**Six-rotor crop-spraying drone, battery powered**

**Who needs it**
- Provincial plant-protection services buy by tender and lend the aircraft to village teams for rice and orchards.
- Knapsack spraying is slow and exposes people to the chemicals.
- Every figure below may be measured at acceptance.

**Work**
- 16 L tank; the aircraft must carry 16 kg of liquid.
- 9 minutes (0.15 h) in the air from a full tank, spraying, at about 5.7 kW.
- Up to 8 L/min; swath 6 m or more.
- Droplet size adjustable in flight, independently of flow.
- Filler opening at least 75 mm, for pouring from a can.
- Tank pressure kept within 0.03 bar.

**Mass and loads**
- 23 kg dry, with battery.
- The services' ordinary permit allows 36 kg at take-off, so a 13 L fill. Full-tank flights have a special permit.
- Each rotor and its support must bear 150 N of lift.
- A 3 g landing with a full tank must leave it fit to fly.

**Transport and ground**
- Packs within 1.2 × 1.1 m and 1.0 m high, for a pickup.
- One person packs it without tools.
- At least 200 mm free height under the body, for stubble.

**Must fit**
- The services' battery packs: 44.4 V, 22 Ah, 136 × 190 × 114 mm, 5.8 kg, with a 250 A anti-spark plug. Changed without tools.

**Environment**
- Pesticide, dust, rain and washing down after each day.

**Service**
- Broken propeller blades replaced in the field with hand tools.

**Volume**
- 1,000 aircraft a year.

**Design reasoning**

**What the aircraft has to lift and survive**

The mass budget is 23 kg dry. My tally of the pieces comes to about 26 kg, so I size for 26 + 16 = 42 kg.

- Hover: 42 × 9.81 / 6 = 69 N per rotor.
- Peak: 150 N per rotor, 900 N in all, 2.2 times the full weight.
- 3 g landing: 42 × 9.81 × 3 / 4 = 309 N per leg.

**Nine minutes sets the rotor, and the rotor sets the arms**

A 762 mm rotor sweeps 0.456 m². Ideal hover power is 69^1.5 / √(2 × 1.2 × 0.456) ≈ 548 W. At 65% overall efficiency that is about 840 W, or 19 A at 44.4 V. Six rotors, 12.8 A for spraying and 0.5 A for avionics make 127 A, or 5.65 kW. Nine minutes takes 19.1 Ah of the 22 Ah.

A 600 mm rotor needs 27% more power: about 158 A, which empties the pack in 8.4 minutes. I keep 762 mm and put the rotors 814 mm from the centre. Neighbours are also 814 mm apart, so their tips clear by 52 mm.

The bought motor gives 100 rpm/V, or 0.095 N m per phase ampere. Hovering at about 3,000 rpm takes some 2.3 N m, against 2.5 rated at 26 A. The controller's 52 A limit allows 5 N m.

**Where things go**

| Choice | Taken | Rejected, and why |
|---|---|---|
| Packing | Arms fold sideways by 115° | Fixed arms: 2.39 m across. A 90° fold: about 1.32 m. Folding down: the nozzles swing in to about 100 mm from the centre, through the pumps |
| Arm lock | Threaded nut with a cone | A latch on one side: the bending reverses between flight and ground, and the cone grips all round |
| Battery | On the tank, in from the rear | Under the canopy: the cover over the electronics comes off at each change, in wet chemical |
| Spraying | Spinning discs under four motors | Pressure nozzles tie droplet size to flow; a boom is one more thing to fold |

**The fold**

The hinge stands 371 mm out and 34.3 mm beside the tube's axis. Peak lift bends the joint by 150 × 0.443 = 66 N m, too much to leave to an 8 mm pin. Each knuckle therefore carries a half shell, and the nut's cone, 25 to 24.1 mm in radius over 17 mm, wedges both together. The nut runs on M48×3 and backs off 20 mm to free the shells. It has 3 mm of take-up for wear, and an O-ring drags in it against vibration.

Disc springs press the unlocked hinge on a friction washer, so a folded arm stays put; I estimate 3.5 N m. Folded, the pods lie 499 mm from the centre.

**The arm root and the core**

Each tube lies in a saddle with clamps at 100 and 161 mm. Peak lift pulls the outer clamp up with 1.76 kN and presses the inner one down with 1.61 kN. The 40 × 1.2 mm tube sees 97 N m at the clamp's edge: 97,400 / 1,378 = 71 MPa, against about 240 for 6061-T6. The saddles tie two 3 mm plates, 48 mm apart, into a box that also houses the distribution board.

**The drive pod**

Controller and motor share one pod, so the phase leads stay short. The controller sheds heat through a pad into the cast floor. An O-ring closes the pod under the motor, and the floor has a drain. The motor's bell is also its fan. Each blade swings on a post between friction washers, and centrifugal force straightens it.

**Tank, battery and legs**

The tank's ledges rest on two rails clamped to the legs, so weight presses on plastic and doesn't pull on inserts. Slots in the rails and battery tray take up the moulding's shrinkage. The filler stands 258 mm ahead of the centre, clear of the body, and its cap has a two-way vent for 0.03 bar.

The legs splay by 18°. On slippery ground a 3 g landing can bend a leg by up to 309 × 0.213 = 66 N m at the socket's mouth, about 190 MPa in the 20 × 1.5 mm tube. If one skid takes it all, that doubles to about 380 MPa, past the 240 or so of 6061-T6, so the legs need a stronger tube. The pumps hang 272 mm above the ground. A crossbar keeps the rear legs from spreading. Just above the skids it would leave only about 70 mm for stubble, so it is clamped 504 mm down the 732 mm legs. Its axis lies (732 − 504) × cos 18° + 15 = 232 mm up, which leaves 222 mm under the bar and 207 mm under the corners of its tees. The flow meter ends 38 mm above the bar, and the strainer needs 33 mm to come out downwards; shorter legs wouldn't leave room for both.

**Liquid**

One 5 L/min pump can't give 8 L/min, so each side has its own, feeding two nozzles through a tee. Hoses are 8 mm to the tees and 6 mm beyond. The 70 mm discs turn at up to 20,000 rpm, a rim speed of 73 m/s. They hang under the side and rear motors, behind the camera.

**Materials and processes at 1,000 a year**

| Pieces | Material | Process and what it asks |
|---|---|---|
| Core plates | Phenolic laminate | Routed; rounded inside corners |
| Arm tubes, legs, skids, drop rods | 6061-T6 | Sawn and drilled; arm tubes and leg tops ground where they enter sockets |
| Saddles, knuckles, collars, pods, motor bases, bells, leg sockets | A380 | Die cast with draft; fits turned, bored or reamed |
| Lock nuts; pod caps, leg clamps | 6061-T6; 6063-T6 | Sawn from extrusions; constant section |
| Hubs | 6061-T6 | Milled |
| Hinge pins, motor shafts | Stainless 303 | Turned |
| Rails, battery tray | 5052-H32 | Laser cut and bent |
| Canopy, panels | ASA | Injection moulded; even walls |
| Blades, tees, nozzle caps and housings | PA6-GF30 | Injection moulded |
| Tank | HDPE | Rotation moulded; blind pockets for heat-set inserts |
| Tank necks; caps | HDPE; PP | Injection moulded, threads cut on the lathe |
| Cap gaskets | Silicone | Die cut |

Stators with their magnet rings, pumps, nozzle motors, bearings, avionics and fittings are bought.

**Wiring**

25 mm² leads join the battery socket to the board. From there an AWG12 pair and a throttle pair run inside each arm, with slack for the fold. Spraying and avionics have fuses of their own. The battery plug lies among the propellers, so the flight controller is set to keep all motors locked until a switch on the handset frees them. Hoses and nozzle leads hang under the four spraying arms.

**Assembly and service**

Saddles, board, panels and leg sockets go on the lower plate. Pods are built and run up on the bench, then each complete arm is slid into its saddle from outside, capped and soldered to the board. The deck closes the box. Legs, rails, tank, pumps, nozzles, avionics, canopy and propellers follow, and the battery comes last. Two M5 screws and a top plate free a blade. Changing a whole arm means lifting the deck and unsoldering the arm's leads.

**Check against the brief**

| Target | Verdict |
|---|---|
| 16 L, 16 kg | To be tested; on paper the drives hover at 42 kg |
| 9 min at about 5.7 kW | To be tested; 87% of the pack on paper |
| 8 L/min | To be tested; pumps rated 10 L/min together |
| 6 m swath, droplet control | To be tested |
| 75 mm filler | Met, about 85 mm |
| 0.03 bar | To be tested; the vent lets air out only from 0.03 bar, so it must give way to one that opens lower |
| 23 kg dry | Missed: about 26 kg, to be weighed |
| 13 L at 36 kg | Missed: about 10 L |
| 150 N per rotor | Not shown yet: tube holds, at 71 of about 240 MPa, but blade eyes and hub posts must get stronger; joint and castings to be tested |
| 3 g landing | Legs hold on a level landing, at 190 of about 240 MPa; a one-sided one on slippery ground could bend them until their tube is stronger; one-sided landings, sockets, rails and tank to be tested |
| 1.2 × 1.1 × 1.0 m | Met: about 1.08 × 0.99 × 0.92 m, with antenna |
| One person, no tools | To be tested; arms fold in sequence, blades laid back first |
| 200 mm free height | Met: 222 mm under the rear crossbar, 207 mm under its tees |
| Battery | Fits the tray, 190 mm between lips 192 mm apart; straps and plug work by hand |
| Wash-down, chemicals | To be tested |
| Blades changed in the field | Met: a hex key undoes the two M5 screws |
| 1,000 a year | Casting and moulding suit it; assembly hours to be worked out |

**Weak spots**

- The blades have the thinnest margin: I estimate 87 MPa at the bore at top speed, against about 110 for damp nylon. Their eyes must get thicker, and the hubs' posts longer and stronger, until both bear twice the pull at top speed. A thicker eye bends its post harder, so both have to be sized together with the hub's 5 mm base. They need a spin test together.
- The nozzles' feed pipes are held by epoxy alone, so a knock on the hose loads the bond.
- The arms have no fuses of their own, and the battery plug is the only isolator. A short could set an arm's leads on fire, so each pair needs a fuse at the board, chosen by test above the controller's 52 A. Room for six among the board's pads has to be worked out.
- The extra 3 kg costs 3 L on every ordinary flight, so mass comes first in the next round. Pods, knuckles and saddles must get lighter, as far as 150 N of lift allows, but they weigh only about 3 kg in all, so they can't yield 3 kg. Will the buyer take a heavier aircraft and a smaller fill?

**Open points**

The model that follows has none of these changes yet:

- Blade eyes, hub posts, arm fuses: it isn't released to fly without them and the spin test.
- Leg tubes, vent valve: due before delivery.
- Mass: this doesn't hold up test flights; delivery waits for the castings and the buyer's answer.

design.py (build123d, millimetres) builds the pieces and their assembly, and ends with product, the parts list, where each made piece names the folder of its shop programs. Its other words: bodies: what moves as one, the first standing still; joins: how the copies of a body hold; joints: a tree, each at 0 in the pose drawn; stops: copies that meet at the end of a range; order: each copy with the way it comes from, and how far; show: about six seconds of the product at work; carries: the load of its use; yearly: how many are made in a year; spec: the ratings, loads, sizes and flows of such a product; drives: what moves each axis; tools: tool points with their payload; balances: it walks, flies, swims or balances; harnesses: wires and cables with their ends, holds and runs, cut to length. Part 1 of 4:

FILE: design.py
"""Six-rotor crop sprayer with folding arms, a 16 litre tank and four spinning-disc nozzles."""

import functools
import itertools
import operator
from math import atan2, cos, degrees, hypot, radians, sin, sqrt, tan

from build123d import *


# Heights count from the plane of the arms, radii from the aircraft's centre; the nose points to -y.
ARM_COUNT = 6
ROTOR_R = 814
NOZZLE_ARMS = (0, 1, 2, 3)
ROTOR_ANGLES = (155, -21, 120, -14, 51, -38)
UP, DOWN, RIGHT, LEFT, REAR, FRONT = (0, 0, 1), (0, 0, -1), (1, 0, 0), (-1, 0, 0), (0, 1, 0), (0, -1, 0)
PITCH = {3: 0.5, 4: 0.7, 5: 0.8, 6: 1, 12: 1.75}
CLEAR = {3: 3.4, 4: 4.5, 5: 5.5}
CAST_DRAFT, MOULD_DRAFT, CAST_STOCK = 1.5, 0.6, 0.5

# Core
PLATE_T = 3
BAY_Z = 24
DECK_Z = BAY_Z + PLATE_T
FACE_R, FACE_HALF = 166, 35
NOSE_Y, NOSE_HALF = 178, 47
PANEL_T = 2.8
SIDE_BOSSES = [(154, -38), (154, 38)]
END_BOSSES = [(-36, -169), (36, -169)]
HATCH_R, ACCESS_R, ACCESS_SCREW_R = 78, 96, 86
RISER_Y = 46  # leads rise here from the distribution board
CABLE_PORTS = [(0, 136, 35), (0, 136, -35), (300, 136, 35), (240, 136, 35)]  # arm angle, along, beside
PORT_D, MAIN_PORT_D = 16, 32
SPRAY_PORT = (-38, 22)
BOARD_FLATS, BOARD_T, BOARD_LIFT = 128, 1.6, 6
MAIN_PADS, MAIN_PAD_D, SPRAY_PADS = [(-7, 0), (7, 0)], 7.2, [(SPRAY_PORT[0] + x, SPRAY_PORT[1] + 2) for x in (-3.6, 3.6)]
BOARD_SCREW_R, BOARD_SCREW_ANGLES = 64, (30, 150, 210, 330)
SOCKET_AT, SOCKET_SCREW_X, HOSE_TEE_X = (0, 125, -50), 9, 78

VOLTS, ARM_AMPS, PHASE_AMPS, DISC_AMPS, PUMP_AMPS, AVIONICS_AMPS = 44.4, 19, 26, 2.5, 1.4, 0.5  # hovering with a full tank and spraying at full rate
SPRAY_AMPS = len(NOZZLE_ARMS) * DISC_AMPS + 2 * PUMP_AMPS
MAIN_AMPS = ARM_COUNT * ARM_AMPS + SPRAY_AMPS + AVIONICS_AMPS
THROTTLE_ORDER = (6, 1, 2, 3, 4, 5)  # arms on pins 1 to 6 of the flight controller's lead

# Canopy: height, the inside's step in and down, and the corners of one quarter from the nose round to the side
CANOPY = [
    (DECK_Z, 2.1, 0.5, [(49, 177.6), (116, 129), (146, 84), (167, 36)]),
    (56, 1.8, 1.8, [(46, 176), (112, 122), (140, 80), (152, 34)]),
    (64, 0.8, 2.1, [(42, 160), (85, 112), (100, 70), (106, 30)]),
    (89, 0.6, 2, [(34, 104), (46, 80), (52, 50), (54, 22)]),
    (94, 0.1, 2, [(18, 50), (24, 38), (27, 24), (28, 10)]),
]
CANOPY_T, CANOPY_SCREW_R = 2, 138
COVE_SHARES = (0.05, 0.06)  # of the side wall and of the shoulder, taken by the cove of about R2 inside their corner
WELL_D, WELL_H, WELL_DRAFT, WELL_ROOT_R, WELL_FLOOR_R = 9, 45, 2, 1.1, 1
CAMERA_Z, CAMERA_SCREW_X, LAMP_X = 12, 24, 37

# Arm roots
TUBE_D, TUBE_WALL = 40, 1.2
SEAT_R = TUBE_D / 2 + 0.05
CLAMP_RS, CLAMP_T = (100, 161), 7.6
ROOT_CAP_T, ROOT_PIN_R = 9, 118  # a screw from the deck pins each tube against turning
SPLIT = 1  # half the gap of a two-piece clamp
POST_Y, FOOT_SCREW_Y, CAP_SCREW_Y, CAP_EAR_Z, CAP_TOP = 31.5, 17, 24, 13, 23.5
WEB_YS, WEB_Z, CHEEK_R = (28, 30.6), 21.5, FACE_R + 0.2
SEAL_T, SEAL_SQUEEZE = 2.5, 0.5
TUBE_START, STOP_SCREW_R = 94, 92.4  # each tube ends against the shank of a stop screw

# Folding joint: x counts from the knuckles' butting faces
FOLD_R, FOLD_ANGLE = 371, 115
PIN_Y, LUG_R, LUG_HALF, FORK_Z, KNUCKLE_STOCK = 34.3, 9, 9.5, 17.5, 0.4
PIN_D, PIN_HEAD_D, PIN_PLAY, PIN_THREAD, PIN_END, PIN_KEY, PIN_KEY_DEPTH = 8, 11, 0.03, 6, -30, 5, 3.5
# Three disc springs draw the pin's head on the lug, and the lug on a friction washer, with 1 kN: 3.5 N m keep a folded arm where it is put
BRAKE_D, BRAKE_T, SPRING_D, SPRING_T, SPRING_FITTED, SPRING_COUNT, HINGE_WASHER_T = 17, 1, 16, 0.9, 1, 3, 1.6
FORK_GAP, PIN_SHOULDER = LUG_HALF + BRAKE_T, -FORK_Z - SPRING_COUNT * SPRING_FITTED
BARREL_R, HEAD_R, WAY_R = 22, 25, 18
INNER_END, OUTER_END = -59, 99
INNER_STOP, OUTER_STOP = -10, 41
TUBE_END_D, SOCKET_R = 39.8, 19.93  # the tubes are ground to size where the knuckles hold them
CONE_X, TONGUE_X, TONGUE_R = 15, 33, 24.1
LOCK_D, LOCK_PITCH, LOCK_THREAD, LOCK_TRAVEL = 48, 3, (42, 70), 20
NUT_X, NUT_L, NUT_R, NUT_RIBS, NUT_RIB_R, NUT_LUG_R, NUT_LUG_Z = 16, 45, 27.3, 12, 29.4, 32, 31
DRAG_RING, DRAG_GROOVE, DRAG_LAND_R, DRAG_LAND_X, NUT_LAND = (45, 2), (34.3, 36.8), 23.7, 38, 25  # an O-ring drags in the shut nut, so that it can't shake back
TAKE_UP = 3  # travel that the nut has in hand for scatter and wear of its cone
COLLAR_XS, COLLAR_W, CROSS_SCREW_Y = (-48, 89), 16, 28
PINCH_DROP, PINCH_Y = 7, 6.5
LINE_RS, LINE_Z, LINE_D = (307, 621), -42, 10
MAST_R, MAST_W, MAST_Z = 297, 12, 31

# Pod and motor: x counts from the rotor's axis
POD_R, POD_FLOOR, POD_RIM, POD_T = 44, -27, 15, 2.5
POD_TAIL, POD_TUBE_END, POD_EAR_Y, POD_EAR_Z = -96, -47, 31, 5
POD_SCREWS = [(x, y) for x in (-89, -76) for y in (-26, 26)]
POD_PIN_X = -76
BUSH_AT, BUSH_D, BUSH_BORE = (-46.35, 0, -3.2), 16, 9
LENS_X, LENS_SIZE, LENS_T = -37, (40, 25, 14), 2
FLUTES, FLUTE_PITCH, FLUTE_W, FLUTE_H = 5, 6.5, 3, 0.8
ESC_R, ESC_Z, ESC_SCREW_R = 37, -20.5, 31
SUPPLY_PADS, PHASE_X, PHASE_YS = [(-24, -3.6), (-24, 3.6)], 13.5, (12, 0, -12)
DIAGONALS = (45, 135, 225, 315)
BASE_TOP, BASE_SCREW_Z, BASE_SCREW_R = 18, 9.5, 43.7
POD_SEAL, POD_GROOVE, POD_GROOVE_R, DRAIN_X, DRAIN_D = (79, 1.5), (12.3, 14.3), 39.8, 33.5, 2.5
BEARING_D, BEARING_W, SHAFT_D, BEARING_ZS = 24, 6, 12, (13, 35)  # bearings 6901
# The lower bearing is bonded in and takes the lift; the upper floats on a wave spring; the shaft screw clamps both inner rings
BEARING_SEAT, JOURNAL_D, BELL_BORE, PRELOAD_GAP = BEARING_D + 0.02, SHAFT_D - 0.01, SHAFT_D - 0.06, 1.5
SPACER_ZS, SPACER_BORE = (BEARING_ZS[0] + BEARING_W, BEARING_ZS[1]), 12.2
STATOR_D, STATOR_H, STATOR_Z, STATOR_BORE, LEAD_Y, LEAD_HOLE_D = 81, 18, 22.5, 30, 26, 14
RING_ZS, RING_BORE = (21.5, 43), 85.2
STATOR_SEAT, RING_SEAT = STATOR_BORE - 0.04, RING_BORE + 0.09
BELL_Z, BELL_TOP, BELL_RIM = BEARING_ZS[1] + BEARING_W, 50, 45
FAN_R, FAN_ZS, FAN_VANES = 39.4, (44, 48), 12
PILOT_D, PILOT_H, SHAFT_END, RETAINER_D, RETAINER_T = 16, 2.5, 13.3, 15.5, 2

# Propeller
PIVOT_X, POST_D, HUB_R, HUB_T, HUB_PLATE_T = 35, 10, 14, 5, 3
HUB_SCREWS = [(x, y) for x in (-11, 11) for y in (-14, 14)]
EYE_R, EYE_T, WASHER_T, SPINE_HALF = HUB_R, 7, 1, 9.5
EYE_GROOVE, EYE_WEB = (8.8, 10.4), 4.4  # radii of the groove that cores each face of the eye, and what it leaves
BLADE_SWING = (-100, 105)  # trailing and leading edge against the hub's spine
WAVE_GAP, WAVE_T = 0.9, 0.4  # a wave washer presses each blade between its friction washers
POST_H = EYE_T + 2 * WASHER_T + WAVE_GAP
BLADE_Z, POST_TOP = BELL_TOP + HUB_T + WASHER_T + EYE_T / 2, BELL_TOP + HUB_T + POST_H
BLADE_START, BLADE_STEP, BLADE_EDGE = 8, 26, 0.9
SHANK_HALF, SHANK_T, SHANK_EDGE = EYE_R - 0.2, 6.2, 5  # a solid shank leaves the eye at its full width, with no notch
# leading edge, trailing edge, angle, thickness and rise of each section
BLADE = [(12.9, -13.7, 0, SHANK_T, 0), (15, -18, 7, 5.8, 0), (19, -28, 15, 5, 0), (22, -38, 17, 4.5, 0.5), (22, -39, 16, 4.3, 1), (22, -37, 14.5, 4.2, 2), (21, -34, 13, 4, 3),
         (20, -31, 12, 3.8, 4), (18, -29, 11, 3.5, 5.5), (17, -26, 10, 3.2, 7), (15, -23, 9, 2.9, 8.5), (13, -20, 8, 2.6, 10), (11, -17, 7.5, 2.2, 12), (3, -13, 7, 1.5, 14)]

# Landing gear
LEG_D, LEG_WALL, LEG_X, LEG_Y, LEG_SPLAY, LEG_RUN = 20, 1.5, 123, 75, 18, 732
LEG_END = LEG_RUN - LEG_D / 2 - 0.1
LEG_SOCKET_L, LEG_FLANGE_T, LEG_BOLT_AT, LEG_BOLT_Y = 42, 5, 28, 14.5
LEG_TOP_D, LEG_BORE, LEG_GROUND = 19.8, 19.85, (-LEG_SOCKET_L - 1, 4)  # ground to fit a 25/32 inch reamer
LEG_SCREWS = [(-2, -20), (-2, 20), (-21, 0)]
SKID_L, FOAM_D, FOAM_L, FOAM_Y = 520, 30, 125, 192
CROSSBAR_AT, CROSSBAR_GAP = 504, 14  # over 200 mm free below, and room above for the strainer to come out
TEE_R, TEE_L, TEE_GAP, TEE_WEB, TEE_PAD, TEE_SCREW, TEE_BOLT_AT = 13.3, 40, 0.3, 3.5, 14.8, 17, 29
CLIP_R, CLIP_L, CLIP_EAR, CLIP_HALF, CLIP_SLIT, CLIP_SCREW_X, CLIP_SCREW_Z = 12.6, 30, 32, 4, 1.6, 27, 7.5
RAIL_AT, BOX_AT = 326, 122
CROSSBAR_HALF = LEG_X + CROSSBAR_AT * sin(radians(LEG_SPLAY))
ARM_Z = DECK_Z + LEG_RUN * cos(radians(LEG_SPLAY)) + FOAM_D / 2

# Tank: three points on each facet of the right half
TANK_TOP, TANK_BOTTOM, TANK_FRONT, TANK_EDGE_R = -185, -390, -315, 8
TANK_REAR, TANK_WALL, SADDLE_Z = 170, 3, -236
TANK_FLANKS = [((187, 0, -314), (187, 90, -314), (143, 0, TANK_TOP)), ((187, 0, -314), (187, 90, -314), (88, 0, TANK_BOTTOM)),
               ((187, -95, -314), (150, -160, -314), (143, -140, TANK_TOP)), ((150, -160, -314), (57, -240, -314), (57, -232, TANK_TOP)),
               ((187, -95, -314), (57, -215, -340), (57, -105, TANK_BOTTOM)), ((187, 105, -314), (130, 170, -314), (130, 162, TANK_TOP))]
TANK_KEEL = [((TANK_FRONT, -233), (-215, -340)), ((-215, -340), (-105, TANK_BOTTOM)), ((TANK_REAR, -372), (115, TANK_BOTTOM))]
LEDGE_X, LEDGE_Y, LEDGE_Z = 142, 74, -322
NECK_Y, NECK_D, FILLER_D, FILLER_PITCH, FILLER_TOP = -258, 114, 106, 3, -158
OUTLET_Y, OUTLET_D, OUTLET_PITCH, SUMP_Z, OUTLET_END = 75, 40, 2, -402, -422
NECK_LAND, NECK_FOOT, FILLER_SPIGOT = 8, 1.5, 10
CAP_T, GASKET_T, FILLER_CAP_H, OUTLET_CAP_H = 2.6, 3, 27.5, 26
FLANGE_T, BOSS_D, BOSS_H = 3, 17.6, 10  # the outlet cap is a union nut over this flange, so the flow meter never turns
LIP_STEP, LIP_H, CAP_RUNOUT = 2.1, 5, 4  # the plain sealing lip of both necks reaches past the run-out of the cap's thread
CAP_MOUTH = 0.16  # share of a cap's height that leads in ahead of its thread
VENT_X, VENT_D = 20, 6
STEM_SEAL_T, STEM_SQUEEZE, STEM_THREAD = 1.5, 0.3, 12
POCKET_D, POCKET_DEPTH, INSERT_L, INSERT_THREAD = 6, 11, 10, 8.5
RAIL_SCREWS = [(160, -52), (160, 52)]
# The tank's inserts stray with its shrinkage: rails and tray have slots that point to their middles, and the radar takes M3 screws in its 4.5 holes, all under washers
RAIL_SLOT, TRAY_SLOT, RADAR_THREAD = (7.5, CLEAR[4]), (7.5, 5), 3
TANK_WASHER, RADAR_WASHER = (4.3, 12, 1), (3.2, 7, 0.5)  # bore, diameter and thickness
TRAY_Y, TRAY_SIZE, TRAY_SCREWS = 38, (180, 192), [(x, y) for x in (-80, 80) for y in (-82, 82)]
TRAY_T, TRAY_LIFT, TRAY_LIP, TRAY_WINDOW, PAD_X, PAD_SIZE = 2, 6, 16, (86, 140), 54, (16, 170, 1.5)
BATTERY_Z = TRAY_T + PAD_SIZE[2]
BATTERY_SIZE, STRAP_Y, STRAP_W, STRAP_T = (136, 190, 114), 48, 25, 1.2
RADAR_Y, RADAR_FLANGE_T, RADAR_SCREWS = -70, 3, [(x, y) for x in (-42, 42) for y in (-16, 16)]
CHIN_X, CHIN_STEPS = 42, (14, 76)
SCOOP_AT, SCOOP_R, SCOOP_DEPTH = 118, 130, 6
HOSE_CLIP_AT, HOSE_CLIP_EYE = (-48, TANK_REAR, -346), (0, 11, 5.2)
RAIL_T, RAIL_TOP, RAIL_X, RAIL_EDGE, RAIL_HALF = 2.5, LEDGE_Z, 148, 200, LEG_Y - CLIP_HALF
RAIL_EAR = [(RAIL_EDGE, -330), (201.5, -332), (209, -355), (205, -361), (190, -361), (156, -348), (RAIL_X, -336)]
PUMP_X, PUMP_TOP, PUMP_FOOT, PUMP_PORT_Y, PUMP_PORT_Z = 180, -331, 205, 40, -432
PUMP_TAB_HALF, PUMP_TAB_END, PUMP_SCREWS = 38, -394, [(y, z) for y in (-30, 30) for z in (-346, -384)]
PUMP_SOCKET, PUMP_WINDOW = (174, -340), (20, 9)
# Both pumps face the same way, inlet to the rear: the left one's foot lies on its rail's tab, the right one's stands off it
PUMP_FOOT_T, STANDOFF_FLATS, STANDOFF_STUD, STANDOFF_THREAD = 7, 5.5, 6, 8
STANDOFF_L = 2 * (PUMP_FOOT - PUMP_X) - PUMP_FOOT_T
PORT_GRIP, ELBOW_KNEE, ELBOW_L, ELBOW_TURN, ELBOW_WAY = 12, (0, 0, 14), 42, -10, Vector(1, 0, 1).normalized()

# Nozzles
ROD_D, ROD_WALL, ROD_TOP, ROD_END = 18, 1, -30, -183
ROD_FLANGE_D, ROD_SCREW_Y, ROD_PIN_Z, ROD_SPIGOT_END, ROD_PORT_Z = 34, 13, -36, -42, -52
ROD_PLAY = 0.25  # room for the scatter of drawn tube; the pins draw it up
NOZZLE_TOP, NOZZLE_LID, NOZZLE_SEAT, NOZZLE_PIN_Z, NOZZLE_PIN_R = -143, -181, -184, -177, 15
NOZZLE_R, SKIRT_R, SKIRT_Z, NOZZLE_T = 20, 42, -242, 2.2
SPINNER_ZS, SPINNER_SCREW_Y, SPINNER_EDGE = (NOZZLE_SEAT - NOZZLE_T, -210), 15.5, 1
DISC_R, DISC_Z, DISC_HUB_Z, DISC_VANES, DISC_SHAFT, DISC_FLAT = 35, -246, -236, 24, 5, 2
TIP_D, TIP_L = 10, 26
TIP_FLATS, TIP_COLLAR = 8, 4  # for a spanner
FEED_AT, FEED_SLOPE, FEED_D, FEED_WALL, FEED_SPAN = (-26, 0, -209), 55, 8, 1, (-24, 108)
FEED_WAY = (-cos(radians(FEED_SLOPE)), 0, sin(radians(FEED_SLOPE)))
FEED_WEB_XS, FEED_WEB_HALF, FEED_WEB_ZS, FEED_SEAT = (-21.1, -18.5), 6.5, (-207, -230), 19  # the pipe sits in the hood's top and in a web under it
UNION_L, UNION_GRIP = 38, 14


def polar(r, angle, z=0):
    return (r * cos(radians(angle)), r * sin(radians(angle)), z)


def spun(point, angle):
    return tuple(Vector(*point).rotate(Axis.Z, angle))[:len(point)]


def outline(points, plane=Plane.XY, radius=0):
    with BuildSketch() as sketch:
        clockwise = sum((b[0] - a[0]) * (b[1] + a[1]) for a, b in zip(points, [*points[1:], points[0]])) > 0
        Polygon(*(points[::-1] if clockwise else points), align=None)
        if radius:
            fillet(sketch.vertices(), radius)
    return plane * sketch.sketch


def lathe(points, mode=Mode.ADD, at=(0, 0, 0)):
    """Revolves (r, z) points about an upright axis."""
    revolve(outline(points, Plane(at, RIGHT, FRONT)), Axis(at, UP), mode=mode)


def barrel(points, mode=Mode.ADD):
    """Revolves (x, r) points about X."""
    revolve(outline(points), Axis.X, mode=mode)


def rod(start, way, d, length, mode=Mode.ADD, draft=0):
    with Locations(Plane(start, z_dir=way)):
        if draft:
            Cone(d / 2, d / 2 - length * tan(radians(draft)), length, align=(Align.CENTER, Align.CENTER, Align.MIN), mode=mode)
        else:
            Cylinder(d / 2, length, align=(Align.CENTER, Align.CENTER, Align.MIN), mode=mode)


def block(xs, ys, zs, mode=Mode.ADD, radius=0, draft=0):
    """A rectangle on zs[0], drawn to zs[1]."""
    corners = [(xs[0], ys[0]), (xs[1], ys[0]), (xs[1], ys[1]), (xs[0], ys[1])]
    extrude(outline(corners, Plane.XY.offset(zs[0]), radius), zs[1] - zs[0], taper=draft, mode=mode)


def gate_flat(r, width, zs):
    """The land on a round rim where the gate is sheared off."""
    block((r - 1, r + 0.05), (-width / 2, width / 2), zs)


def hole(at, along, d, depth, **more):
    return dict(at=tuple(at), along=tuple(along), d=d, depth=depth, **more)


def tapped(at, along, size, depth):
    return hole(at, along, round(size - PITCH[size], 1), depth + 3 * PITCH[size], tap=size, tap_depth=depth)


def drill(holes):
    for h in holes:
        rod(h["at"], h["along"], h.get("ream", h["d"]), h["depth"], Mode.SUBTRACT)
        if "tap" in h:
            rod(h["at"], h["along"], h["tap"], h["tap_depth"], Mode.SUBTRACT)
        if "countersink" in h:
            rod(h["at"], h["along"], h["countersink"], (h["countersink"] - h["d"]) / 2, Mode.SUBTRACT, 45)


def drilled(blank, holes):
    with BuildPart() as part:
        add(blank)
        drill(holes)
    return part.part


def tube(d, wall, way, start, end, holes=()):
    with BuildPart() as part:
        with BuildSketch(Plane(Vector(way) * start, z_dir=way)):
            Circle(d / 2)
            Circle(d / 2 - wall, mode=Mode.SUBTRACT)
        extrude(amount=end - start)
        drill(holes)
    return part.part


def ground(blank, d, way, span):
    """A tube with part of its length ground down to d."""
    with BuildPart() as part:
        add(blank)
        add(tube(d + 2, 1, way, *span), mode=Mode.SUBTRACT)
    return part.part


def plate(sketch, thickness, holes=()):
    with BuildPart() as part:
        extrude(sketch, thickness)
        for d, spots in holes:
            with Locations(*[(x, y, thickness) for x, y, *_ in spots]):
                Hole(d / 2)
    return part.part


# ---- Core

ARM_ANGLES = [360 / ARM_COUNT * k for k in range(ARM_COUNT)]
SIDE_ANGLES = (30, 150, 210, 330)
PILLARS = [(side * (LEG_X + x), side * (leg + y)) for side in (1, -1) for leg in (-LEG_Y, LEG_Y) for x, y in LEG_SCREWS]
PANEL_SCREWS = [spun(p, a) for a in SIDE_ANGLES for p in SIDE_BOSSES] + [spun(p, a) for a in (0, 180) for p in END_BOSSES]
BOARD_SCREWS = [polar(BOARD_SCREW_R, a)[:2] for a in BOARD_SCREW_ANGLES]
FITTING_SCREWS = [(side * x, y) for x, y in ((SOCKET_SCREW_X, SOCKET_AT[1]), (HOSE_TEE_X, 0)) for side in (1, -1)]
PORTS = [spun((x, y), a) for a, x, y in CABLE_PORTS]


def at_arms(*points):
    return [spun(p, a) for a in ARM_ANGLES for p in points]


FOOT_SCREWS = at_arms(*[(r, y) for r in CLAMP_RS for y in (-FOOT_SCREW_Y, FOOT_SCREW_Y)])
POST_SCREWS = at_arms(*[(r, y) for r in CLAMP_RS for y in (-POST_Y, POST_Y)])
CAP_SCREWS = at_arms(*[(r, y) for r in CLAMP_RS for y in (-CAP_SCREW_Y, CAP_SCREW_Y)])
STOP_SCREWS, CANOPY_SCREWS, ACCESS_SCREWS = at_arms((STOP_SCREW_R, 0)), at_arms((CANOPY_SCREW_R, 0)), at_arms(polar(ACCESS_SCREW_R, 30)[:2])
ROOT_PINS = at_arms((ROOT_PIN_R, 0))
DECK_NUTS = STOP_SCREWS + CANOPY_SCREWS + ACCESS_SCREWS + ROOT_PINS


def all_round(quarter):
    """A plan from its quarter, which runs from the y axis to the x axis."""
    half = [*quarter, *[(x, -y) for x, y in quarter[::-1]]]
    return [*half, *[(-x, -y) for x, y in half]]


def body_plan(nose, side_r):
    return all_round([nose, spun((FACE_R, FACE_HALF), 60), spun((FACE_R, -FACE_HALF), 60), polar(side_r, 30)[:2], (FACE_R, FACE_HALF)])


LOWER_PLATE_HOLES = [(CLEAR[3], FOOT_SCREWS + PANEL_SCREWS + BOARD_SCREWS + FITTING_SCREWS), (CLEAR[4], PILLARS), (PORT_D, [*PORTS[:3], SPRAY_PORT]), (MAIN_PORT_D, [(0, 0)])]
DECK_HOLES = [(CLEAR[3], POST_SCREWS), (4.2, DECK_NUTS), (CLEAR[4], PILLARS), (PORT_D, PORTS)]


def make_lower_plate():
    return plate(outline(body_plan((NOSE_HALF, NOSE_Y), FACE_R), radius=3), PLATE_T, LOWER_PLATE_HOLES)


def make_deck():
    inset = FACE_R - 10  # the panels stand in these notches
    quarter = [(NOSE_HALF - 7, NOSE_Y - 5), *[spun(p, 60) for p in ((inset, FACE_HALF), (FACE_R, FACE_HALF), (FACE_R, -FACE_HALF), (inset, -FACE_HALF))],
               polar(FACE_R - 4, 30)[:2], (inset, FACE_HALF), (FACE_R, FACE_HALF)]
    return plate(outline(all_round(quarter), radius=2.8) - outline([polar(HATCH_R, a + 30)[:2] for a in ARM_ANGLES], radius=12), PLATE_T, DECK_HOLES)


def make_access_plate():
    return plate(outline([polar(ACCESS_R, a + 30)[:2] for a in ARM_ANGLES], radius=12), PLATE_T, [(CLEAR[3], ACCESS_SCREWS), (20, [(0, -RISER_Y), (0, RISER_Y)])])


def make_distribution_board():
    return plate(outline([polar(BOARD_FLATS / sqrt(3), a + 30)[:2] for a in ARM_ANGLES]), BOARD_T, [(3.2, BOARD_SCREWS), (MAIN_PAD_D, MAIN_PADS), (3, SPRAY_PADS)])


def thinning(z, reach, thickness=CLAMP_T):
    """Keeps a clamp's thickness at the parting z, and drafts it from there."""
    half, lean = thickness / 2, tan(radians(1))
    side = [(half - abs(h - z) * lean, h) for h in sorted({z, *reach})]
    extrude(outline([*side, *[(-x, h) for x, h in side[::-1]]], Plane.XZ), 2 * FACE_HALF, both=True, mode=Mode.INTERSECT)


def mirrored(half):
    return [*half, *[(-u, v) for u, v in half[::-1]]]


def bulkhead():
    half = [(WEB_YS[1], -BAY_Z), (WEB_YS[1] + 0.4, -8), (FACE_HALF - 0.1, -3), (FACE_HALF, -SPLIT), (FACE_HALF - 0.5, BAY_Z), (28.5, BAY_Z), (WEB_YS[0], -SPLIT)]
    with BuildPart() as part:
        extrude(outline(mirrored(half), Plane.YZ), CLAMP_T, both=True)
        thinning(-SPLIT, (-BAY_Z, BAY_Z))
        rod((-CLAMP_T, 0, 0), RIGHT, 2 * SEAT_R, 2 * CLAMP_T, Mode.SUBTRACT)
    return part.part


def saddle_walls(xs, ys, top):
    """An upright wall on each side of the arm, thickest at the parting."""
    lean = 0.02
    face = [(lean * abs(z + SPLIT), z) for z in (-top, -SPLIT, top)]
    for side in (1, -1):
        section = [*[(side * (ys[1] - step), z) for step, z in face], *[(side * (ys[0] + step), z) for step, z in face[::-1]]]
        extrude(outline(section, Plane.YZ.offset(xs[0])), xs[1] - xs[0])


def root_saddle_casting():
    """Two bulkheads, tied by webs that lead the arm's moment into both plates; the seal lies on the cheeks."""
    with BuildPart() as part:
        saddle_walls((CLAMP_RS[1], CHEEK_R), (WEB_YS[0], FACE_HALF), BAY_Z)
        side = [(0.45, -BAY_Z), (0, -SPLIT), (0.45, BAY_Z)]
        extrude(outline([*[(CHEEK_R - step, z) for step, z in side], *[(CLAMP_RS[1] + 2 + step, z) for step, z in side[::-1]]], Plane.XZ), FACE_HALF, both=True, mode=Mode.INTERSECT)
        add([Pos(r, 0, 0) * bulkhead() for r in CLAMP_RS])
        saddle_walls(CLAMP_RS, WEB_YS, WEB_Z)
    return part.part


ROOT_SADDLE_HOLES = [tapped((r, s * y, z), way, 3, depth) for r in CLAMP_RS for s in (-1, 1)
                     for y, z, way, depth in ((POST_Y, BAY_Z, DOWN, 8.5), (CAP_SCREW_Y, -SPLIT, DOWN, 7.5), (FOOT_SCREW_Y, -BAY_Z, UP, 6.5))]


def make_root_saddle():
    return drilled(root_saddle_casting(), ROOT_SADDLE_HOLES)


def root_cap_casting():
    with BuildPart() as part:
        extrude(outline(mirrored([(27.6, SPLIT), (27.3, CAP_EAR_Z), (20.9, CAP_EAR_Z), (16, 19.5), (7, CAP_TOP)]), Plane.YZ), CLAMP_T, both=True)
        thinning(SPLIT, (CAP_TOP,), ROOT_CAP_T)
        rod((-CLAMP_T, 0, 0), RIGHT, 2 * SEAT_R, 2 * CLAMP_T, Mode.SUBTRACT)
    return part.part


ROOT_CAP_HOLES = [hole((0, y, CAP_EAR_Z), DOWN, CLEAR[3], 14) for y in (-CAP_SCREW_Y, CAP_SCREW_Y)]


def make_root_cap():
    return drilled(root_cap_casting(), ROOT_CAP_HOLES)


ROOT_SEAL_BORE = [(0, 0), (0, 23.5), (2, 23), (7, TUBE_D / 2 - 0.7), (12, TUBE_D / 2 - 0.7), (12, 0)]


def make_root_seal():
    with BuildPart() as part:
        extrude(outline(mirrored([(FACE_HALF - 1, -DECK_Z), (FACE_HALF - 1, DECK_Z)]), Plane.YZ, 4), SEAL_T)
        barrel([(0, 0), (0, 26), (3, 26), (9, 22.5), (12, 22), (12, 0)])
        barrel(ROOT_SEAL_BORE, Mode.SUBTRACT)
    return part.part


def panel(wall, bosses, way):
    """A wall that stands on the lower plate, with screw bosses tied to it by ribs."""
    with BuildPart() as part:
        extrude(outline(wall), BAY_Z + DECK_Z, taper=MOULD_DRAFT)
        for x, y in bosses:
            rod((x, y, 0), UP, 7, 9, draft=1)
            rib = [spun(p, way) for p in ((0, -0.9), (7.6, -0.9), (7.6, 0.9), (0, 0.9))]
            extrude(outline([(x + u, y + v) for u, v in rib]), 8, taper=1)
            rod((x, y, 0), UP, 2.4, 9, Mode.SUBTRACT, MOULD_DRAFT)
    return part.part


def make_side_panel():
    x, y = spun((FACE_R, -FACE_HALF - 0.3), 30)
    half = [(FACE_R, 0), (x, y), (x - PANEL_T, y - PANEL_T * tan(radians(30))), (FACE_R - PANEL_T, 0)]
    return panel([*half, *[(u, -v) for u, v in half[2:0:-1]]], SIDE_BOSSES, 0)


def make_tail_panel():
    x, y = spun((FACE_R, -FACE_HALF - 0.4), -60)
    half = [(NOSE_HALF, -NOSE_Y), (x, y), (x - PANEL_T - 0.7, y - 2), (NOSE_HALF - 2, PANEL_T - NOSE_Y)]
    return panel(mirrored(half), END_BOSSES, -90)


NOSE_PANEL_HOLES = [hole((x, -NOSE_Y, BAY_Z + CAMERA_Z), REAR, d, 5) for x, d in ((-CAMERA_SCREW_X, CLEAR[3]), (0, 10), (CAMERA_SCREW_X, CLEAR[3]))]


def make_nose_panel():
    return drilled(make_tail_panel(), NOSE_PANEL_HOLES)


def canopy_sections(*levels):
    return [outline(all_round([(p.X, p.Y) for p in quarter]), Plane.XY.offset(quarter[0].Z)) for quarter in levels]


def part_way(start, end, fraction):
    return [a + (b - a) * fraction for a, b in zip(start, end)]


def canopy_wells(wall):
    r = WELL_D / 2 + wall
    well = make_round((0, 0), (r, 0), (r + WELL_H * tan(radians(WELL_DRAFT)), WELL_H), (0, WELL_H))
    return [Rot(0, 0, a) * Pos(CANOPY_SCREW_R, 0, DECK_Z + CANOPY_T - 2 * wall) * well for a in ARM_ANGLES]


def canopy_skin():
    """The canopy's outside with its six screw wells."""
    levels, wells = [[Vector(x, y, z) for x, y in quarter] for z, _, _, quarter in CANOPY], canopy_wells(0)
    with BuildPart() as part:
        loft(canopy_sections(*levels), ruled=True)
        add(wells, mode=Mode.SUBTRACT)
        fillet(part.edges().filter_by(GeomType.CIRCLE), WELL_FLOOR_R)
    return part.part


def canopy_room():
    """The room under it, coved at the shoulder and round the roots of the wells."""
    rim, corner, *roof = [[Vector(x, y, z - drop) - Vector(x, y).normalized() * step for x, y in quarter] for z, step, drop, quarter in CANOPY]
    low, high = part_way(corner, rim, COVE_SHARES[0]), part_way(corner, roof[0], COVE_SHARES[1])
    crest, wells = part_way(corner, part_way(low, high, 0.5), 0.5), canopy_wells(CANOPY_T)
    with BuildPart() as part:
        loft(canopy_sections(rim, low), ruled=True)
        loft(canopy_sections(low, crest, high))
        loft(canopy_sections(high, *roof), ruled=True)
        add(wells, mode=Mode.SUBTRACT)
        fillet([e for e in part.faces().filter_by(GeomType.CONE).edges() if e.bounding_box().min.Z > corner[0].Z], WELL_ROOT_R)
    return part.part


def make_canopy():
    with BuildPart() as part:
        add(canopy_skin())
        add(canopy_room(), mode=Mode.SUBTRACT)
        drill([hole((x, y, DECK_Z), UP, CLEAR[3], CANOPY_T) for x, y in CANOPY_SCREWS])
    return part.part


# ---- Arms

INNER_TUBE = (TUBE_START, FOLD_R + INNER_STOP)
OUTER_TUBE = (FOLD_R + OUTER_STOP, ROTOR_R + POD_TUBE_END)
INNER_GROUND, OUTER_GROUND = (FOLD_R + INNER_END - 1, INNER_TUBE[1]), (OUTER_TUBE[0], FOLD_R + OUTER_END + 1)


def cross_holes(x, r):
    return [hole((x, s * r, 0), (0, -s, 0), 5.3, 5) for s in (-1, 1)]


INNER_TUBE_HOLES = [hole((ROOT_PIN_R, 0, TUBE_D / 2), DOWN, CLEAR[3], 3), *cross_holes(FOLD_R + COLLAR_XS[0], TUBE_D / 2)]
OUTER_TUBE_HOLES = [hole((ROTOR_R + POD_PIN_X, 0, TUBE_D / 2), DOWN, 3.2, 3), *cross_holes(FOLD_R + COLLAR_XS[1], TUBE_D / 2)]


def make_inner_tube():
    return ground(tube(TUBE_D, TUBE_WALL, RIGHT, *INNER_TUBE, INNER_TUBE_HOLES), TUBE_END_D, RIGHT, INNER_GROUND)


def make_outer_tube():
    return ground(tube(TUBE_D, TUBE_WALL, RIGHT, *OUTER_TUBE, OUTER_TUBE_HOLES), TUBE_END_D, RIGHT, OUTER_GROUND)


def lug(corners, half):
    """A hinge lug round the pin, drafted both ways from the arm's plane."""
    for way in (UP, DOWN):
        rod((0, PIN_Y, 0), way, 2 * LUG_R, half, draft=1)
    extrude(outline(corners), half, both=True, taper=1)


def scarf(side, length):
    """What one knuckle leaves to the other between the butting face and the tongue's tip; both faces lean for draft."""
    with BuildPart() as part:
        extrude(outline([(0, -0.2), (length, -1), (length, HEAD_R + 1), (0, HEAD_R + 1)] if side > 0 else [(0, 1), (length, 0.2), (length, -HEAD_R - 1), (0, -HEAD_R - 1)]), HEAD_R + 1, both=True)
    return part.part


def fork_slot(reach=2 * LUG_R + 2):
    with BuildPart() as part:
        root = FORK_GAP - KNUCKLE_STOCK - 0.2
        wide = root + reach * tan(radians(1))
        extrude(outline([(HEAD_R, -root), (HEAD_R + reach, -wide), (HEAD_R + reach, wide), (HEAD_R, root)], Plane.YZ.offset(-28)), 38)
    return part.part


def face_hinge(*spans):
    """Mills the hinge's faces flat, down to the fork's floor."""
    for zs in spans:
        block((-28, CONE_X), (HEAD_R, PIN_Y + 2 * LUG_R), zs, Mode.SUBTRACT)


def turn_down(profile):
    barrel([*profile, (profile[-1][0], HEAD_R + 1), (profile[0][0], HEAD_R + 1)], Mode.SUBTRACT)


def slit(x0, x1):
    """Lets the collar close a knuckle's barrel on the tube."""
    block((x0, x1), (-1.2, 1.2), (-BARREL_R - 1, -WAY_R), Mode.SUBTRACT, draft=3)


# The nut's cone wedges the half shells of both knuckles together
CONE = [(CONE_X - 1, HEAD_R), (CONE_X, HEAD_R), (TONGUE_X, TONGUE_R)]
CAST_CONE = [(CONE_X - 1, HEAD_R - 0.2), *[(x, r + KNUCKLE_STOCK) for x, r in CONE[1:]]]
DRAG_LAND = [(TONGUE_X + 0.4, DRAG_LAND_R), (DRAG_LAND_X + 1, DRAG_LAND_R)]
INNER_CORE = [(INNER_END, 19.6), (INNER_STOP - 0.4, 18.8), (INNER_STOP - 0.4, WAY_R), (INNER_STOP + 2, WAY_R - 0.1)]
INNER_MOUTH = [(INNER_STOP + 2, WAY_R - 0.1), (0, WAY_R + 1), (TONGUE_X, WAY_R + 1.7)]
OUTER_MOUTH = [(0, WAY_R + 1.7), (OUTER_STOP - 2, WAY_R - 0.1)]
OUTER_CORE = [(OUTER_STOP - 2, WAY_R - 0.1), (OUTER_STOP + 0.4, WAY_R), (OUTER_STOP + 0.4, 18.8), (OUTER_END, 19.6)]


def cored(profile):
    return [(profile[0][0], 0), *profile, (profile[-1][0], 0)]


def inner_knuckle_casting():
    half = FORK_Z + KNUCKLE_STOCK
    with BuildPart() as part:
        barrel(cored([(INNER_END, BARREL_R), (-20, BARREL_R), (-12, HEAD_R - 0.2), *CAST_CONE]))
        add(scarf(1, TONGUE_X), mode=Mode.SUBTRACT)
        lug([(-34, 12), (-0.3, 12), (-0.3, PIN_Y + 6), (-6.3, PIN_Y + 6)], half)
        add(fork_slot(), mode=Mode.SUBTRACT)
        barrel(cored(INNER_CORE + INNER_MOUTH[1:]), Mode.SUBTRACT)
        slit(INNER_END - 1, INNER_END + 22)
        for side, d in ((1, PIN_HEAD_D), (-1, PIN_D)):
            rod((0, PIN_Y, side * half), (0, 0, -side), d - 0.8, half, Mode.SUBTRACT, 2)
            block((-17, -4.5), (18.5, 24), (side * half, side * (half - 3.5)), Mode.SUBTRACT, 2.5, 8)
    return part.part


INNER_KNUCKLE_HOLES = [*[hole((0, PIN_Y, FORK_Z), DOWN, d - 0.3, depth, ream=d) for d, depth in ((PIN_HEAD_D, 11), (PIN_D, 2 * FORK_Z + 3))], *cross_holes(COLLAR_XS[0], BARREL_R)]


def make_inner_knuckle():
    with BuildPart() as part:
        add(inner_knuckle_casting())
        turn_down(CONE)
        barrel(cored([(INNER_END, SOCKET_R + 0.5), (INNER_END + 0.5, SOCKET_R), (INNER_STOP, SOCKET_R)]), Mode.SUBTRACT)
        face_hinge((-FORK_Z - 1, -FORK_Z), (-FORK_GAP, FORK_GAP), (FORK_Z, FORK_Z + 1))
        drill(INNER_KNUCKLE_HOLES)
    return part.part


def outer_knuckle_casting():
    half = LUG_HALF + KNUCKLE_STOCK
    heel = [spun((x, HEAD_R - PIN_Y), -FOLD_ANGLE) for x in (-8, -3)]  # lies on the fork's floor when the arm is folded
    with BuildPart() as part:
        barrel(cored([(0, HEAD_R - 0.2), *CAST_CONE, (DRAG_LAND_X, DRAG_LAND_R + KNUCKLE_STOCK), (DRAG_LAND_X + 0.5, BARREL_R), (LOCK_THREAD[0], BARREL_R),
                      (LOCK_THREAD[0] + 2, LOCK_D / 2), (LOCK_THREAD[1] - 2, LOCK_D / 2), (LOCK_THREAD[1], BARREL_R), (OUTER_END, BARREL_R)]))
        add(scarf(-1, TONGUE_X + 0.3), mode=Mode.SUBTRACT)
        lug([(0.3, 18), (NUT_X - TAKE_UP, 18), (NUT_X - TAKE_UP, PIN_Y - 4), (7.2, PIN_Y + 6), *[(x, PIN_Y + y) for x, y in heel], (0.3, PIN_Y - 2)], half)
        barrel(cored(OUTER_MOUTH + OUTER_CORE[1:]), Mode.SUBTRACT)
        slit(OUTER_END - 22, OUTER_END + 1)
        for (at, d), way in itertools.product((((0, PIN_Y, 0), PIN_D - 1.5), ((7.5, HEAD_R + 2, 0), 4)), (UP, DOWN)):
            rod(at, way, d, half, Mode.SUBTRACT, -2)
    return part.part


OUTER_KNUCKLE_HOLES = [hole((0, PIN_Y, LUG_HALF), DOWN, PIN_D - 0.3, 2 * LUG_HALF + 3, ream=PIN_D), *cross_holes(COLLAR_XS[1], BARREL_R)]


def make_outer_knuckle():
    with BuildPart() as part:
        add(outer_knuckle_casting())
        turn_down(CONE + DRAG_LAND)
        turn_down([(x, DRAG_RING[0] / 2) for x in DRAG_GROOVE])
        barrel(cored([(OUTER_STOP, SOCKET_R), (OUTER_END - 0.5, SOCKET_R), (OUTER_END, SOCKET_R + 0.5)]), Mode.SUBTRACT)
        face_hinge((-LUG_HALF - 1, -LUG_HALF), (LUG_HALF, LUG_HALF + 1))
        drill(OUTER_KNUCKLE_HOLES)
    return part.part


# diameter and height, from the threaded end up
HINGE_PIN = [(PIN_THREAD - 1.4, PIN_END), (PIN_THREAD, PIN_END + 0.7), (PIN_THREAD, PIN_SHOULDER), (PIN_D - 0.4, PIN_SHOULDER), (PIN_D - PIN_PLAY, PIN_SHOULDER + 0.4),
             (PIN_D - PIN_PLAY, LUG_HALF), (PIN_HEAD_D - PIN_PLAY, LUG_HALF), (PIN_HEAD_D - PIN_PLAY, FORK_Z)]
PIN_SOCKET = hole((0, 0, FORK_Z), DOWN, PIN_KEY, PIN_KEY_DEPTH + 1)


def make_hinge_pin():
    floor = FORK_Z - PIN_SOCKET["depth"]
    with BuildPart() as part:
        lathe([(0, PIN_END), *[(d / 2, z) for d, z in HINGE_PIN], (PIN_KEY / 2, FORK_Z), (PIN_KEY / 2, floor), (0, floor - 0.3 * PIN_KEY)])
        with BuildSketch(Plane.XY.offset(FORK_Z)):
            RegularPolygon(PIN_KEY / 2 + 0.03, 6, major_radius=False)
        extrude(amount=-PIN_KEY_DEPTH, mode=Mode.SUBTRACT)
    return part.part


NUT_MOUTH_R = HEAD_R + (TONGUE_R - HEAD_R) * (NUT_X - CONE_X) / (TONGUE_X - CONE_X)
NUT_BORE = [(NUT_MOUTH_R + 0.4, 0), (NUT_MOUTH_R - 0.02, 0.4), (TONGUE_R, TONGUE_X - NUT_X), (TONGUE_R, NUT_LAND)]
NUT_SKIN = [(NUT_R + 0.6, 0), (NUT_RIB_R, 1.5), (NUT_RIB_R, NUT_LUG_Z - 1.5), (NUT_LUG_R + 0.2, NUT_LUG_Z)]


def lock_nut_section(bore=LOCK_D):
    with BuildSketch() as sketch:
        Circle(NUT_R)
        with PolarLocations(0, NUT_RIBS):
            Polygon((HEAD_R, -3.2), (NUT_LUG_R, -2), (NUT_LUG_R, 2), (HEAD_R, 3.2), align=None)
        fillet(sketch.vertices(), 0.6)
        Circle(bore / 2, mode=Mode.SUBTRACT)
    return sketch.sketch


def make_lock_nut():
    with BuildPart() as part:
        extrude(lock_nut_section(), NUT_L)
        lathe([*NUT_SKIN, (NUT_SKIN[-1][0], 0)], Mode.SUBTRACT)
        lathe([(0, 0), *NUT_BORE, (TONGUE_R - 1, NUT_LAND + 1), (0, NUT_LAND + 1)], Mode.SUBTRACT)
    return part.part


def collar_casting(bore_r, width, bosses):
    """A slit ring about Z with pinch ears at -y; bosses: angle and reach of each."""
    with BuildPart() as part:
        for way in (UP, DOWN):
            rod((0, 0, 0), way, 2 * bore_r + 4.4, width / 2, draft=1)
        extrude(outline(mirrored([(PINCH_Y, -bore_r + 2), (PINCH_Y, -bore_r - PINCH_DROP - 4.5)])), width / 2 - 1, both=True, taper=1)
        for angle, reach in bosses:
            extrude(outline([spun(p, angle) for p in ((bore_r - 2, -7), (reach, -5), (reach, 5), (bore_r - 2, 7))]), width / 2 - 1, both=True, taper=1)
        for way in (1, -1):
            rod((0, 0, 0), (0, 0, way), 2 * bore_r - 1.2, width / 2, Mode.SUBTRACT, -2)
            block((-0.8, 0.8), (-bore_r - 14, -bore_r + 3), (0, way * width / 2), Mode.SUBTRACT, draft=-2)
    return part.part


def pinch_holes(bore_r):
    y = -bore_r - PINCH_DROP
    return [hole((PINCH_Y, y, 0), LEFT, CLEAR[3], PINCH_Y - 0.5), tapped((-PINCH_Y, y, 0), RIGHT, 3, PINCH_Y + 0.5)]


COLLAR_BORE_R = BARREL_R + 0.05
JOINT_COLLAR = (COLLAR_BORE_R, COLLAR_W, ((0, CROSS_SCREW_Y), (180, CROSS_SCREW_Y)))
JOINT_COLLAR_HOLES = [*pinch_holes(COLLAR_BORE_R), *[tapped((s * CROSS_SCREW_Y, 0, 0), (-s, 0, 0), 5, 8.5) for s in (-1, 1)]]
MAST_COLLAR = (SEAT_R, MAST_W, ((90, MAST_Z),))
MAST_COLLAR_HOLES = [*pinch_holes(SEAT_R), tapped((0, MAST_Z, 0), FRONT, 5, 13)]


def make_joint_collar(form=JOINT_COLLAR, holes=JOINT_COLLAR_HOLES):
    with BuildPart() as part:
        add(collar_casting(*form))
        Cylinder(form[0], form[1], mode=Mode.SUBTRACT)
        drill(holes)
    return part.part


def make_mast_collar():
    return make_joint_collar(MAST_COLLAR, MAST_COLLAR_HOLES)


# ---- Pod, motor and propeller

ESC_SCREWS = [polar(ESC_SCREW_R, a)[:2] for a in DIAGONALS]
ROD_SCREWS = [(0, -ROD_SCREW_Y), (0, ROD_SCREW_Y)]

POD_ROOM = [(0, POD_FLOOR + POD_T), (36.8, POD_FLOOR + POD_T), (40.1, -20.8), (41, POD_RIM - 0.8), (41.4, POD_RIM), (0, POD_RIM)]


def pod_trough():
    """The tube's seat, open upward, with a drafted end wall."""
    with BuildPart() as part:
        rod((POD_TAIL - 2, 0, 0), RIGHT, 2 * SEAT_R, 60)
        block((POD_TAIL - 2, -38), (-POD_R, POD_R), (-SPLIT, 30))
        split(bisect_by=Plane((POD_TUBE_END + 0.2, 0, -SEAT_R), z_dir=(1, 0, -tan(radians(CAST_DRAFT)))), keep=Keep.BOTTOM)
    return part.part


def lens_rim():
    with BuildPart() as part:
        for wall, taper, mode in ((0, -CAST_DRAFT, Mode.ADD), (LENS_T, CAST_DRAFT, Mode.SUBTRACT)):
            with BuildSketch(Plane((LENS_X, 0, POD_FLOOR))):
                SlotOverall(LENS_SIZE[0] - 2 * wall, LENS_SIZE[1] - 2 * wall, rotation=90)
            extrude(amount=21, taper=taper, mode=mode)
    return part.part


def pod_casting():
    with BuildPart() as part:
        rod((POD_TAIL - 1, 0, 0), RIGHT, 2 * SEAT_R + 5.6, 64)
        split(bisect_by=Plane((POD_TAIL, 0, -SPLIT), z_dir=(1, 0, tan(radians(CAST_DRAFT)))), keep=Keep.TOP)
        split(bisect_by=Plane.XY.offset(POD_RIM), keep=Keep.BOTTOM)
        block((POD_TAIL + 1, -69), (-POD_EAR_Y, POD_EAR_Y), (-SPLIT, -8), radius=4, draft=CAST_DRAFT)
        block((-74, -25), (-POD_EAR_Y + 1, POD_EAR_Y - 1), (-SPLIT, -3.5), draft=CAST_DRAFT)
        lathe([(0, POD_FLOOR), (38, POD_FLOOR), (POD_R - 0.5, -21), (POD_R, -SPLIT), (POD_R - 0.4, POD_RIM), (0, POD_RIM)])
        gate_flat(POD_R, 8, (-SPLIT - 2, -SPLIT + 2))
        add(lens_rim())
        add(pod_trough(), mode=Mode.SUBTRACT)
        lathe(POD_ROOM, Mode.SUBTRACT)
        for x, y in ESC_SCREWS:
            rod((x, y, ESC_Z), DOWN, 6.5, 5, draft=-5)
        for x, y in ROD_SCREWS:
            rod((x, y, ESC_Z - 1), DOWN, 6.5, 4, draft=-5)
    return part.part


POD_HOLES = [*[tapped((x, y, -SPLIT), DOWN, 3, 8.5) for x, y in POD_SCREWS], *[tapped((x, y, POD_FLOOR), UP, 3, 8) for x, y in ESC_SCREWS + ROD_SCREWS],
             *[hole(polar(BASE_SCREW_R + 0.1, a, BASE_SCREW_Z), polar(-1, a), CLEAR[3], 4, countersink=7) for a in DIAGONALS],
             hole((POD_TUBE_END, *BUSH_AT[1:]), RIGHT, BUSH_D, 10), hole((-ESC_SCREW_R, 0, POD_FLOOR), UP, 7, 4), hole((DRAIN_X, 0, POD_FLOOR), UP, DRAIN_D, 4)]


def make_pod():
    return drilled(pod_casting(), POD_HOLES)


def pod_cap_section():
    with BuildSketch() as sketch:
        Circle(SEAT_R + POD_T)
        Rectangle(2 * POD_EAR_Y, 2 * POD_EAR_Z)
        Rectangle(9, 2 * CAP_TOP)
        Circle(SEAT_R, mode=Mode.SUBTRACT)
        split(bisect_by=Plane((0, SPLIT, 0), z_dir=REAR))
        fillet(sketch.vertices(), 0.5)
    return sketch.sketch


POD_CAP = (POD_TAIL + 1, POD_TUBE_END)
POD_CAP_HOLES = [*[hole((x, y, POD_EAR_Z), DOWN, CLEAR[3], 6) for x, y in POD_SCREWS], tapped((POD_PIN_X, 0, CAP_TOP), DOWN, 3, 5)]


def make_pod_cap():
    with BuildPart() as part:
        extrude(Plane.YZ.offset(POD_CAP[0]) * pod_cap_section(), POD_CAP[1] - POD_CAP[0], RIGHT)
        drill(POD_CAP_HOLES)
    return part.part


def lens_form(wall=0):
    with BuildPart() as part:
        with BuildSketch():
            SlotOverall(LENS_SIZE[0] - 2 * wall, LENS_SIZE[1] - 2 * wall, rotation=90)
        extrude(amount=wall - LENS_SIZE[2], taper=5)
        fillet(part.edges().group_by(Axis.Z)[0], 6 - wall)
    return part.part


def make_lamp_lens():
    with BuildPart() as part:
        with BuildSketch():
            with GridLocations(0, FLUTE_PITCH, 1, FLUTES):
                Rectangle(LENS_SIZE[0], FLUTE_W)
        extrude(amount=-LENS_SIZE[2] - 1, taper=1)
        add(lens_form(-FLUTE_H), mode=Mode.INTERSECT)
        add(lens_form())
        add(lens_form(LENS_T), mode=Mode.SUBTRACT)
    return part.part


def make_motor_controller():
    with BuildSketch() as sketch:
        Circle(ESC_R)
    return plate(sketch.sketch, BOARD_T, [(3.2, ESC_SCREWS), (3, SUPPLY_PADS), (3.7, [(PHASE_X, y) for y in PHASE_YS])])


def motor_base_casting(stock=CAST_STOCK):
    """With stock on the stator's seat and the bearing seats, which taper for draft."""
    hub_r, seat_r, lean = STATOR_SEAT / 2 + stock, BEARING_SEAT / 2 - stock, stock * 0.7
    low, high = BEARING_ZS[0] + BEARING_W - stock, BEARING_ZS[1] - PRELOAD_GAP + stock
    with BuildPart() as part:
        lathe([(seat_r, BEARING_ZS[0]), (15, BEARING_ZS[0]), (16, POD_RIM), (35, POD_RIM), (35.6, 6), (40.6, 6), (40.85, POD_RIM), (POD_R - 0.4, POD_RIM), (POD_R - 0.5, BASE_TOP),
               (17.5, BASE_TOP), (17, STATOR_Z + stock), (hub_r + lean, STATOR_Z + stock), (hub_r, BELL_Z - 0.5), (seat_r, BELL_Z - 0.5), (seat_r - lean, high), (10.6, high), (10.1, low), (seat_r - lean, low)])
        gate_flat(POD_R - 0.4, 7, (POD_RIM, BASE_TOP))
    return part.part


MOTOR_BASE_HOLES = [*[tapped(polar(41, a, BASE_SCREW_Z), polar(-1, a), 3, 7) for a in DIAGONALS], hole((0, LEAD_Y, BASE_TOP), DOWN, LEAD_HOLE_D, 4)]


def make_motor_base():
    with BuildPart() as part:
        add(motor_base_casting(0))
        mouths = [e for e in part.edges().filter_by(GeomType.CIRCLE) if e.arc_center.Z > BELL_Z - 1 or (e.radius < 13 and e.arc_center.Z < 14)]
        chamfer(mouths, 0.3)
        add(tube(2 * POD_R, POD_R - POD_GROOVE_R, UP, *POD_GROOVE), mode=Mode.SUBTRACT)
        drill(MOTOR_BASE_HOLES)
    return part.part


BELL_DISH = [(0, BELL_Z), (FAN_R + 1.4, BELL_Z), (FAN_R, FAN_ZS[1]), (0, FAN_ZS[1])]


def fan_vanes(rs, width, zs):
    with BuildSketch(Plane.XY.offset(zs[0]), mode=Mode.PRIVATE) as sketch:
        with PolarLocations(sum(rs) / 2, FAN_VANES):
            Rectangle(rs[1] - rs[0], width)
    extrude(sketch.sketch, zs[1] - zs[0], taper=3)


def bell_casting(stock=CAST_STOCK):
    """A centrifugal fan: air enters under the magnet ring, rises through the stator, and leaves between crown and rim."""
    spigot_r, shoulder = RING_SEAT / 2 + stock, RING_ZS[1] - stock
    with BuildPart() as part:
        fan_vanes((FAN_R - 1, POD_R), 5, (BELL_RIM, BELL_TOP))
        lathe([(0, BELL_RIM), (POD_R - 0.4, BELL_RIM), (FAN_R + 1, BELL_TOP), (0, BELL_TOP)], Mode.INTERSECT)
        lathe([(0, BELL_Z), (spigot_r, BELL_Z), (spigot_r, shoulder), (POD_R, shoulder), (POD_R - 0.1, BELL_RIM), (0, BELL_RIM)])
        gate_flat(POD_R, 7, (shoulder, BELL_RIM - 0.2))
        lathe(BELL_DISH, Mode.SUBTRACT)
        fan_vanes((21, FAN_R + 1.6), 2.6, FAN_ZS[::-1])
        lathe([(BELL_BORE / 2 - stock, BELL_Z), (RETAINER_D / 2, BELL_Z), (9.5, BELL_Z + 2), (21, BELL_Z + 2), (24, FAN_ZS[1]), (FAN_R, FAN_ZS[1]), (FAN_R - 0.2, BELL_TOP), (BELL_BORE / 2 - 1.8 * stock, BELL_TOP)])
    return part.part


BELL_HOLES = [tapped((x, y, BELL_TOP), DOWN, 4, 9) for x, y in HUB_SCREWS]


def make_bell():
    """Balanced together with its magnet ring and shaft."""
    return drilled(bell_casting(0), BELL_HOLES)


SHAFT_TAP = tapped((0, 0, SHAFT_END), UP, 5, 10)


def make_motor_shaft():
    with BuildPart() as part:
        rod((0, 0, SHAFT_END), UP, JOURNAL_D, BELL_TOP - SHAFT_END)
        rod((0, 0, BELL_TOP), UP, PILOT_D, PILOT_H)
        chamfer(part.edges().group_by(Axis.Z)[0], 0.5)
        drill([SHAFT_TAP])
    return part.part


def make_bearing_spacer():
    """Takes the shaft screw's pull from inner ring to inner ring, past the balls."""
    return tube(RETAINER_D, (RETAINER_D - SPACER_BORE) / 2, UP, *SPACER_ZS)


def make_shaft_retainer():
    return tube(RETAINER_D, (RETAINER_D - CLEAR[5]) / 2, UP, 0, RETAINER_T)


SPINE_R = 3
SPINE_X = PIVOT_X - EYE_R - 1.5  # a folded blade's neck meets the spine's corner


def hub_plan():
    with BuildSketch() as sketch:
        SlotCenterToCenter(2 * PIVOT_X, 2 * HUB_R)
        Rectangle(34, 40)
        fillet([v for v in sketch.vertices() if abs(v.X) < 20], 2.9)
    return sketch.sketch


def hub_islands():
    with BuildSketch() as sketch:
        RectangleRounded(2 * SPINE_X, 2 * SPINE_HALF, SPINE_R)
        with Locations((-PIVOT_X, 0), (PIVOT_X, 0)):
            Circle(POST_D / 2)
    return sketch.sketch


def make_hub():
    with BuildPart() as part:
        extrude(hub_plan(), HUB_T)
        extrude(hub_islands(), HUB_T + POST_H)
        drill([hole((0, 0, 0), UP, PILOT_D + 0.05, 20), *[tapped((x, 0, HUB_T + POST_H), DOWN, 5, 16) for x in (-PIVOT_X, PIVOT_X)]])
        drill([hole((x, y, 0), UP, CLEAR[4], HUB_T) for x, y in HUB_SCREWS])
    return part.part


def make_hub_plate():
    with BuildSketch() as sketch:
        Rectangle(2 * PIVOT_X, 2 * SPINE_HALF)
        with Locations((-PIVOT_X, 0), (PIVOT_X, 0)):
            Circle(HUB_R)
        fillet([v for v in sketch.vertices() if abs(v.Y) > 1], 10)
    return plate(sketch.sketch, HUB_PLATE_T, [(5.3, [(-PIVOT_X, 0), (PIVOT_X, 0)])])


def blade_section(x, lead, trail, angle, thick, rise, edge):
    """An aerofoil with blunt edges; the flat underside swells to a full oval at the root."""
    slope, depth = tan(radians(angle)), thick - edge
    under = max(0.12, 0.5 - max(0, x - BLADE_START) / 140)
    form = [(0, 0), (0.06, 0.52), (0.18, 0.9), (0.34, 1), (0.55, 0.84), (0.78, 0.48), (1, 0)]
    skins = [[Vector(x, y := lead + (trail - lead) * f, rise + y * slope + side * (edge / 2 + depth * share * t)) for f, t in form] for side, share in ((1, 1 - under), (-1, under))]
    top, bottom = (Edge.make_spline(skin, parameters=[f for f, _ in form]) for skin in skins)
    return Face(Wire([top, Edge.make_line(skins[0][-1], skins[1][-1]), bottom, Edge.make_line(skins[1][0], skins[0][0])]))
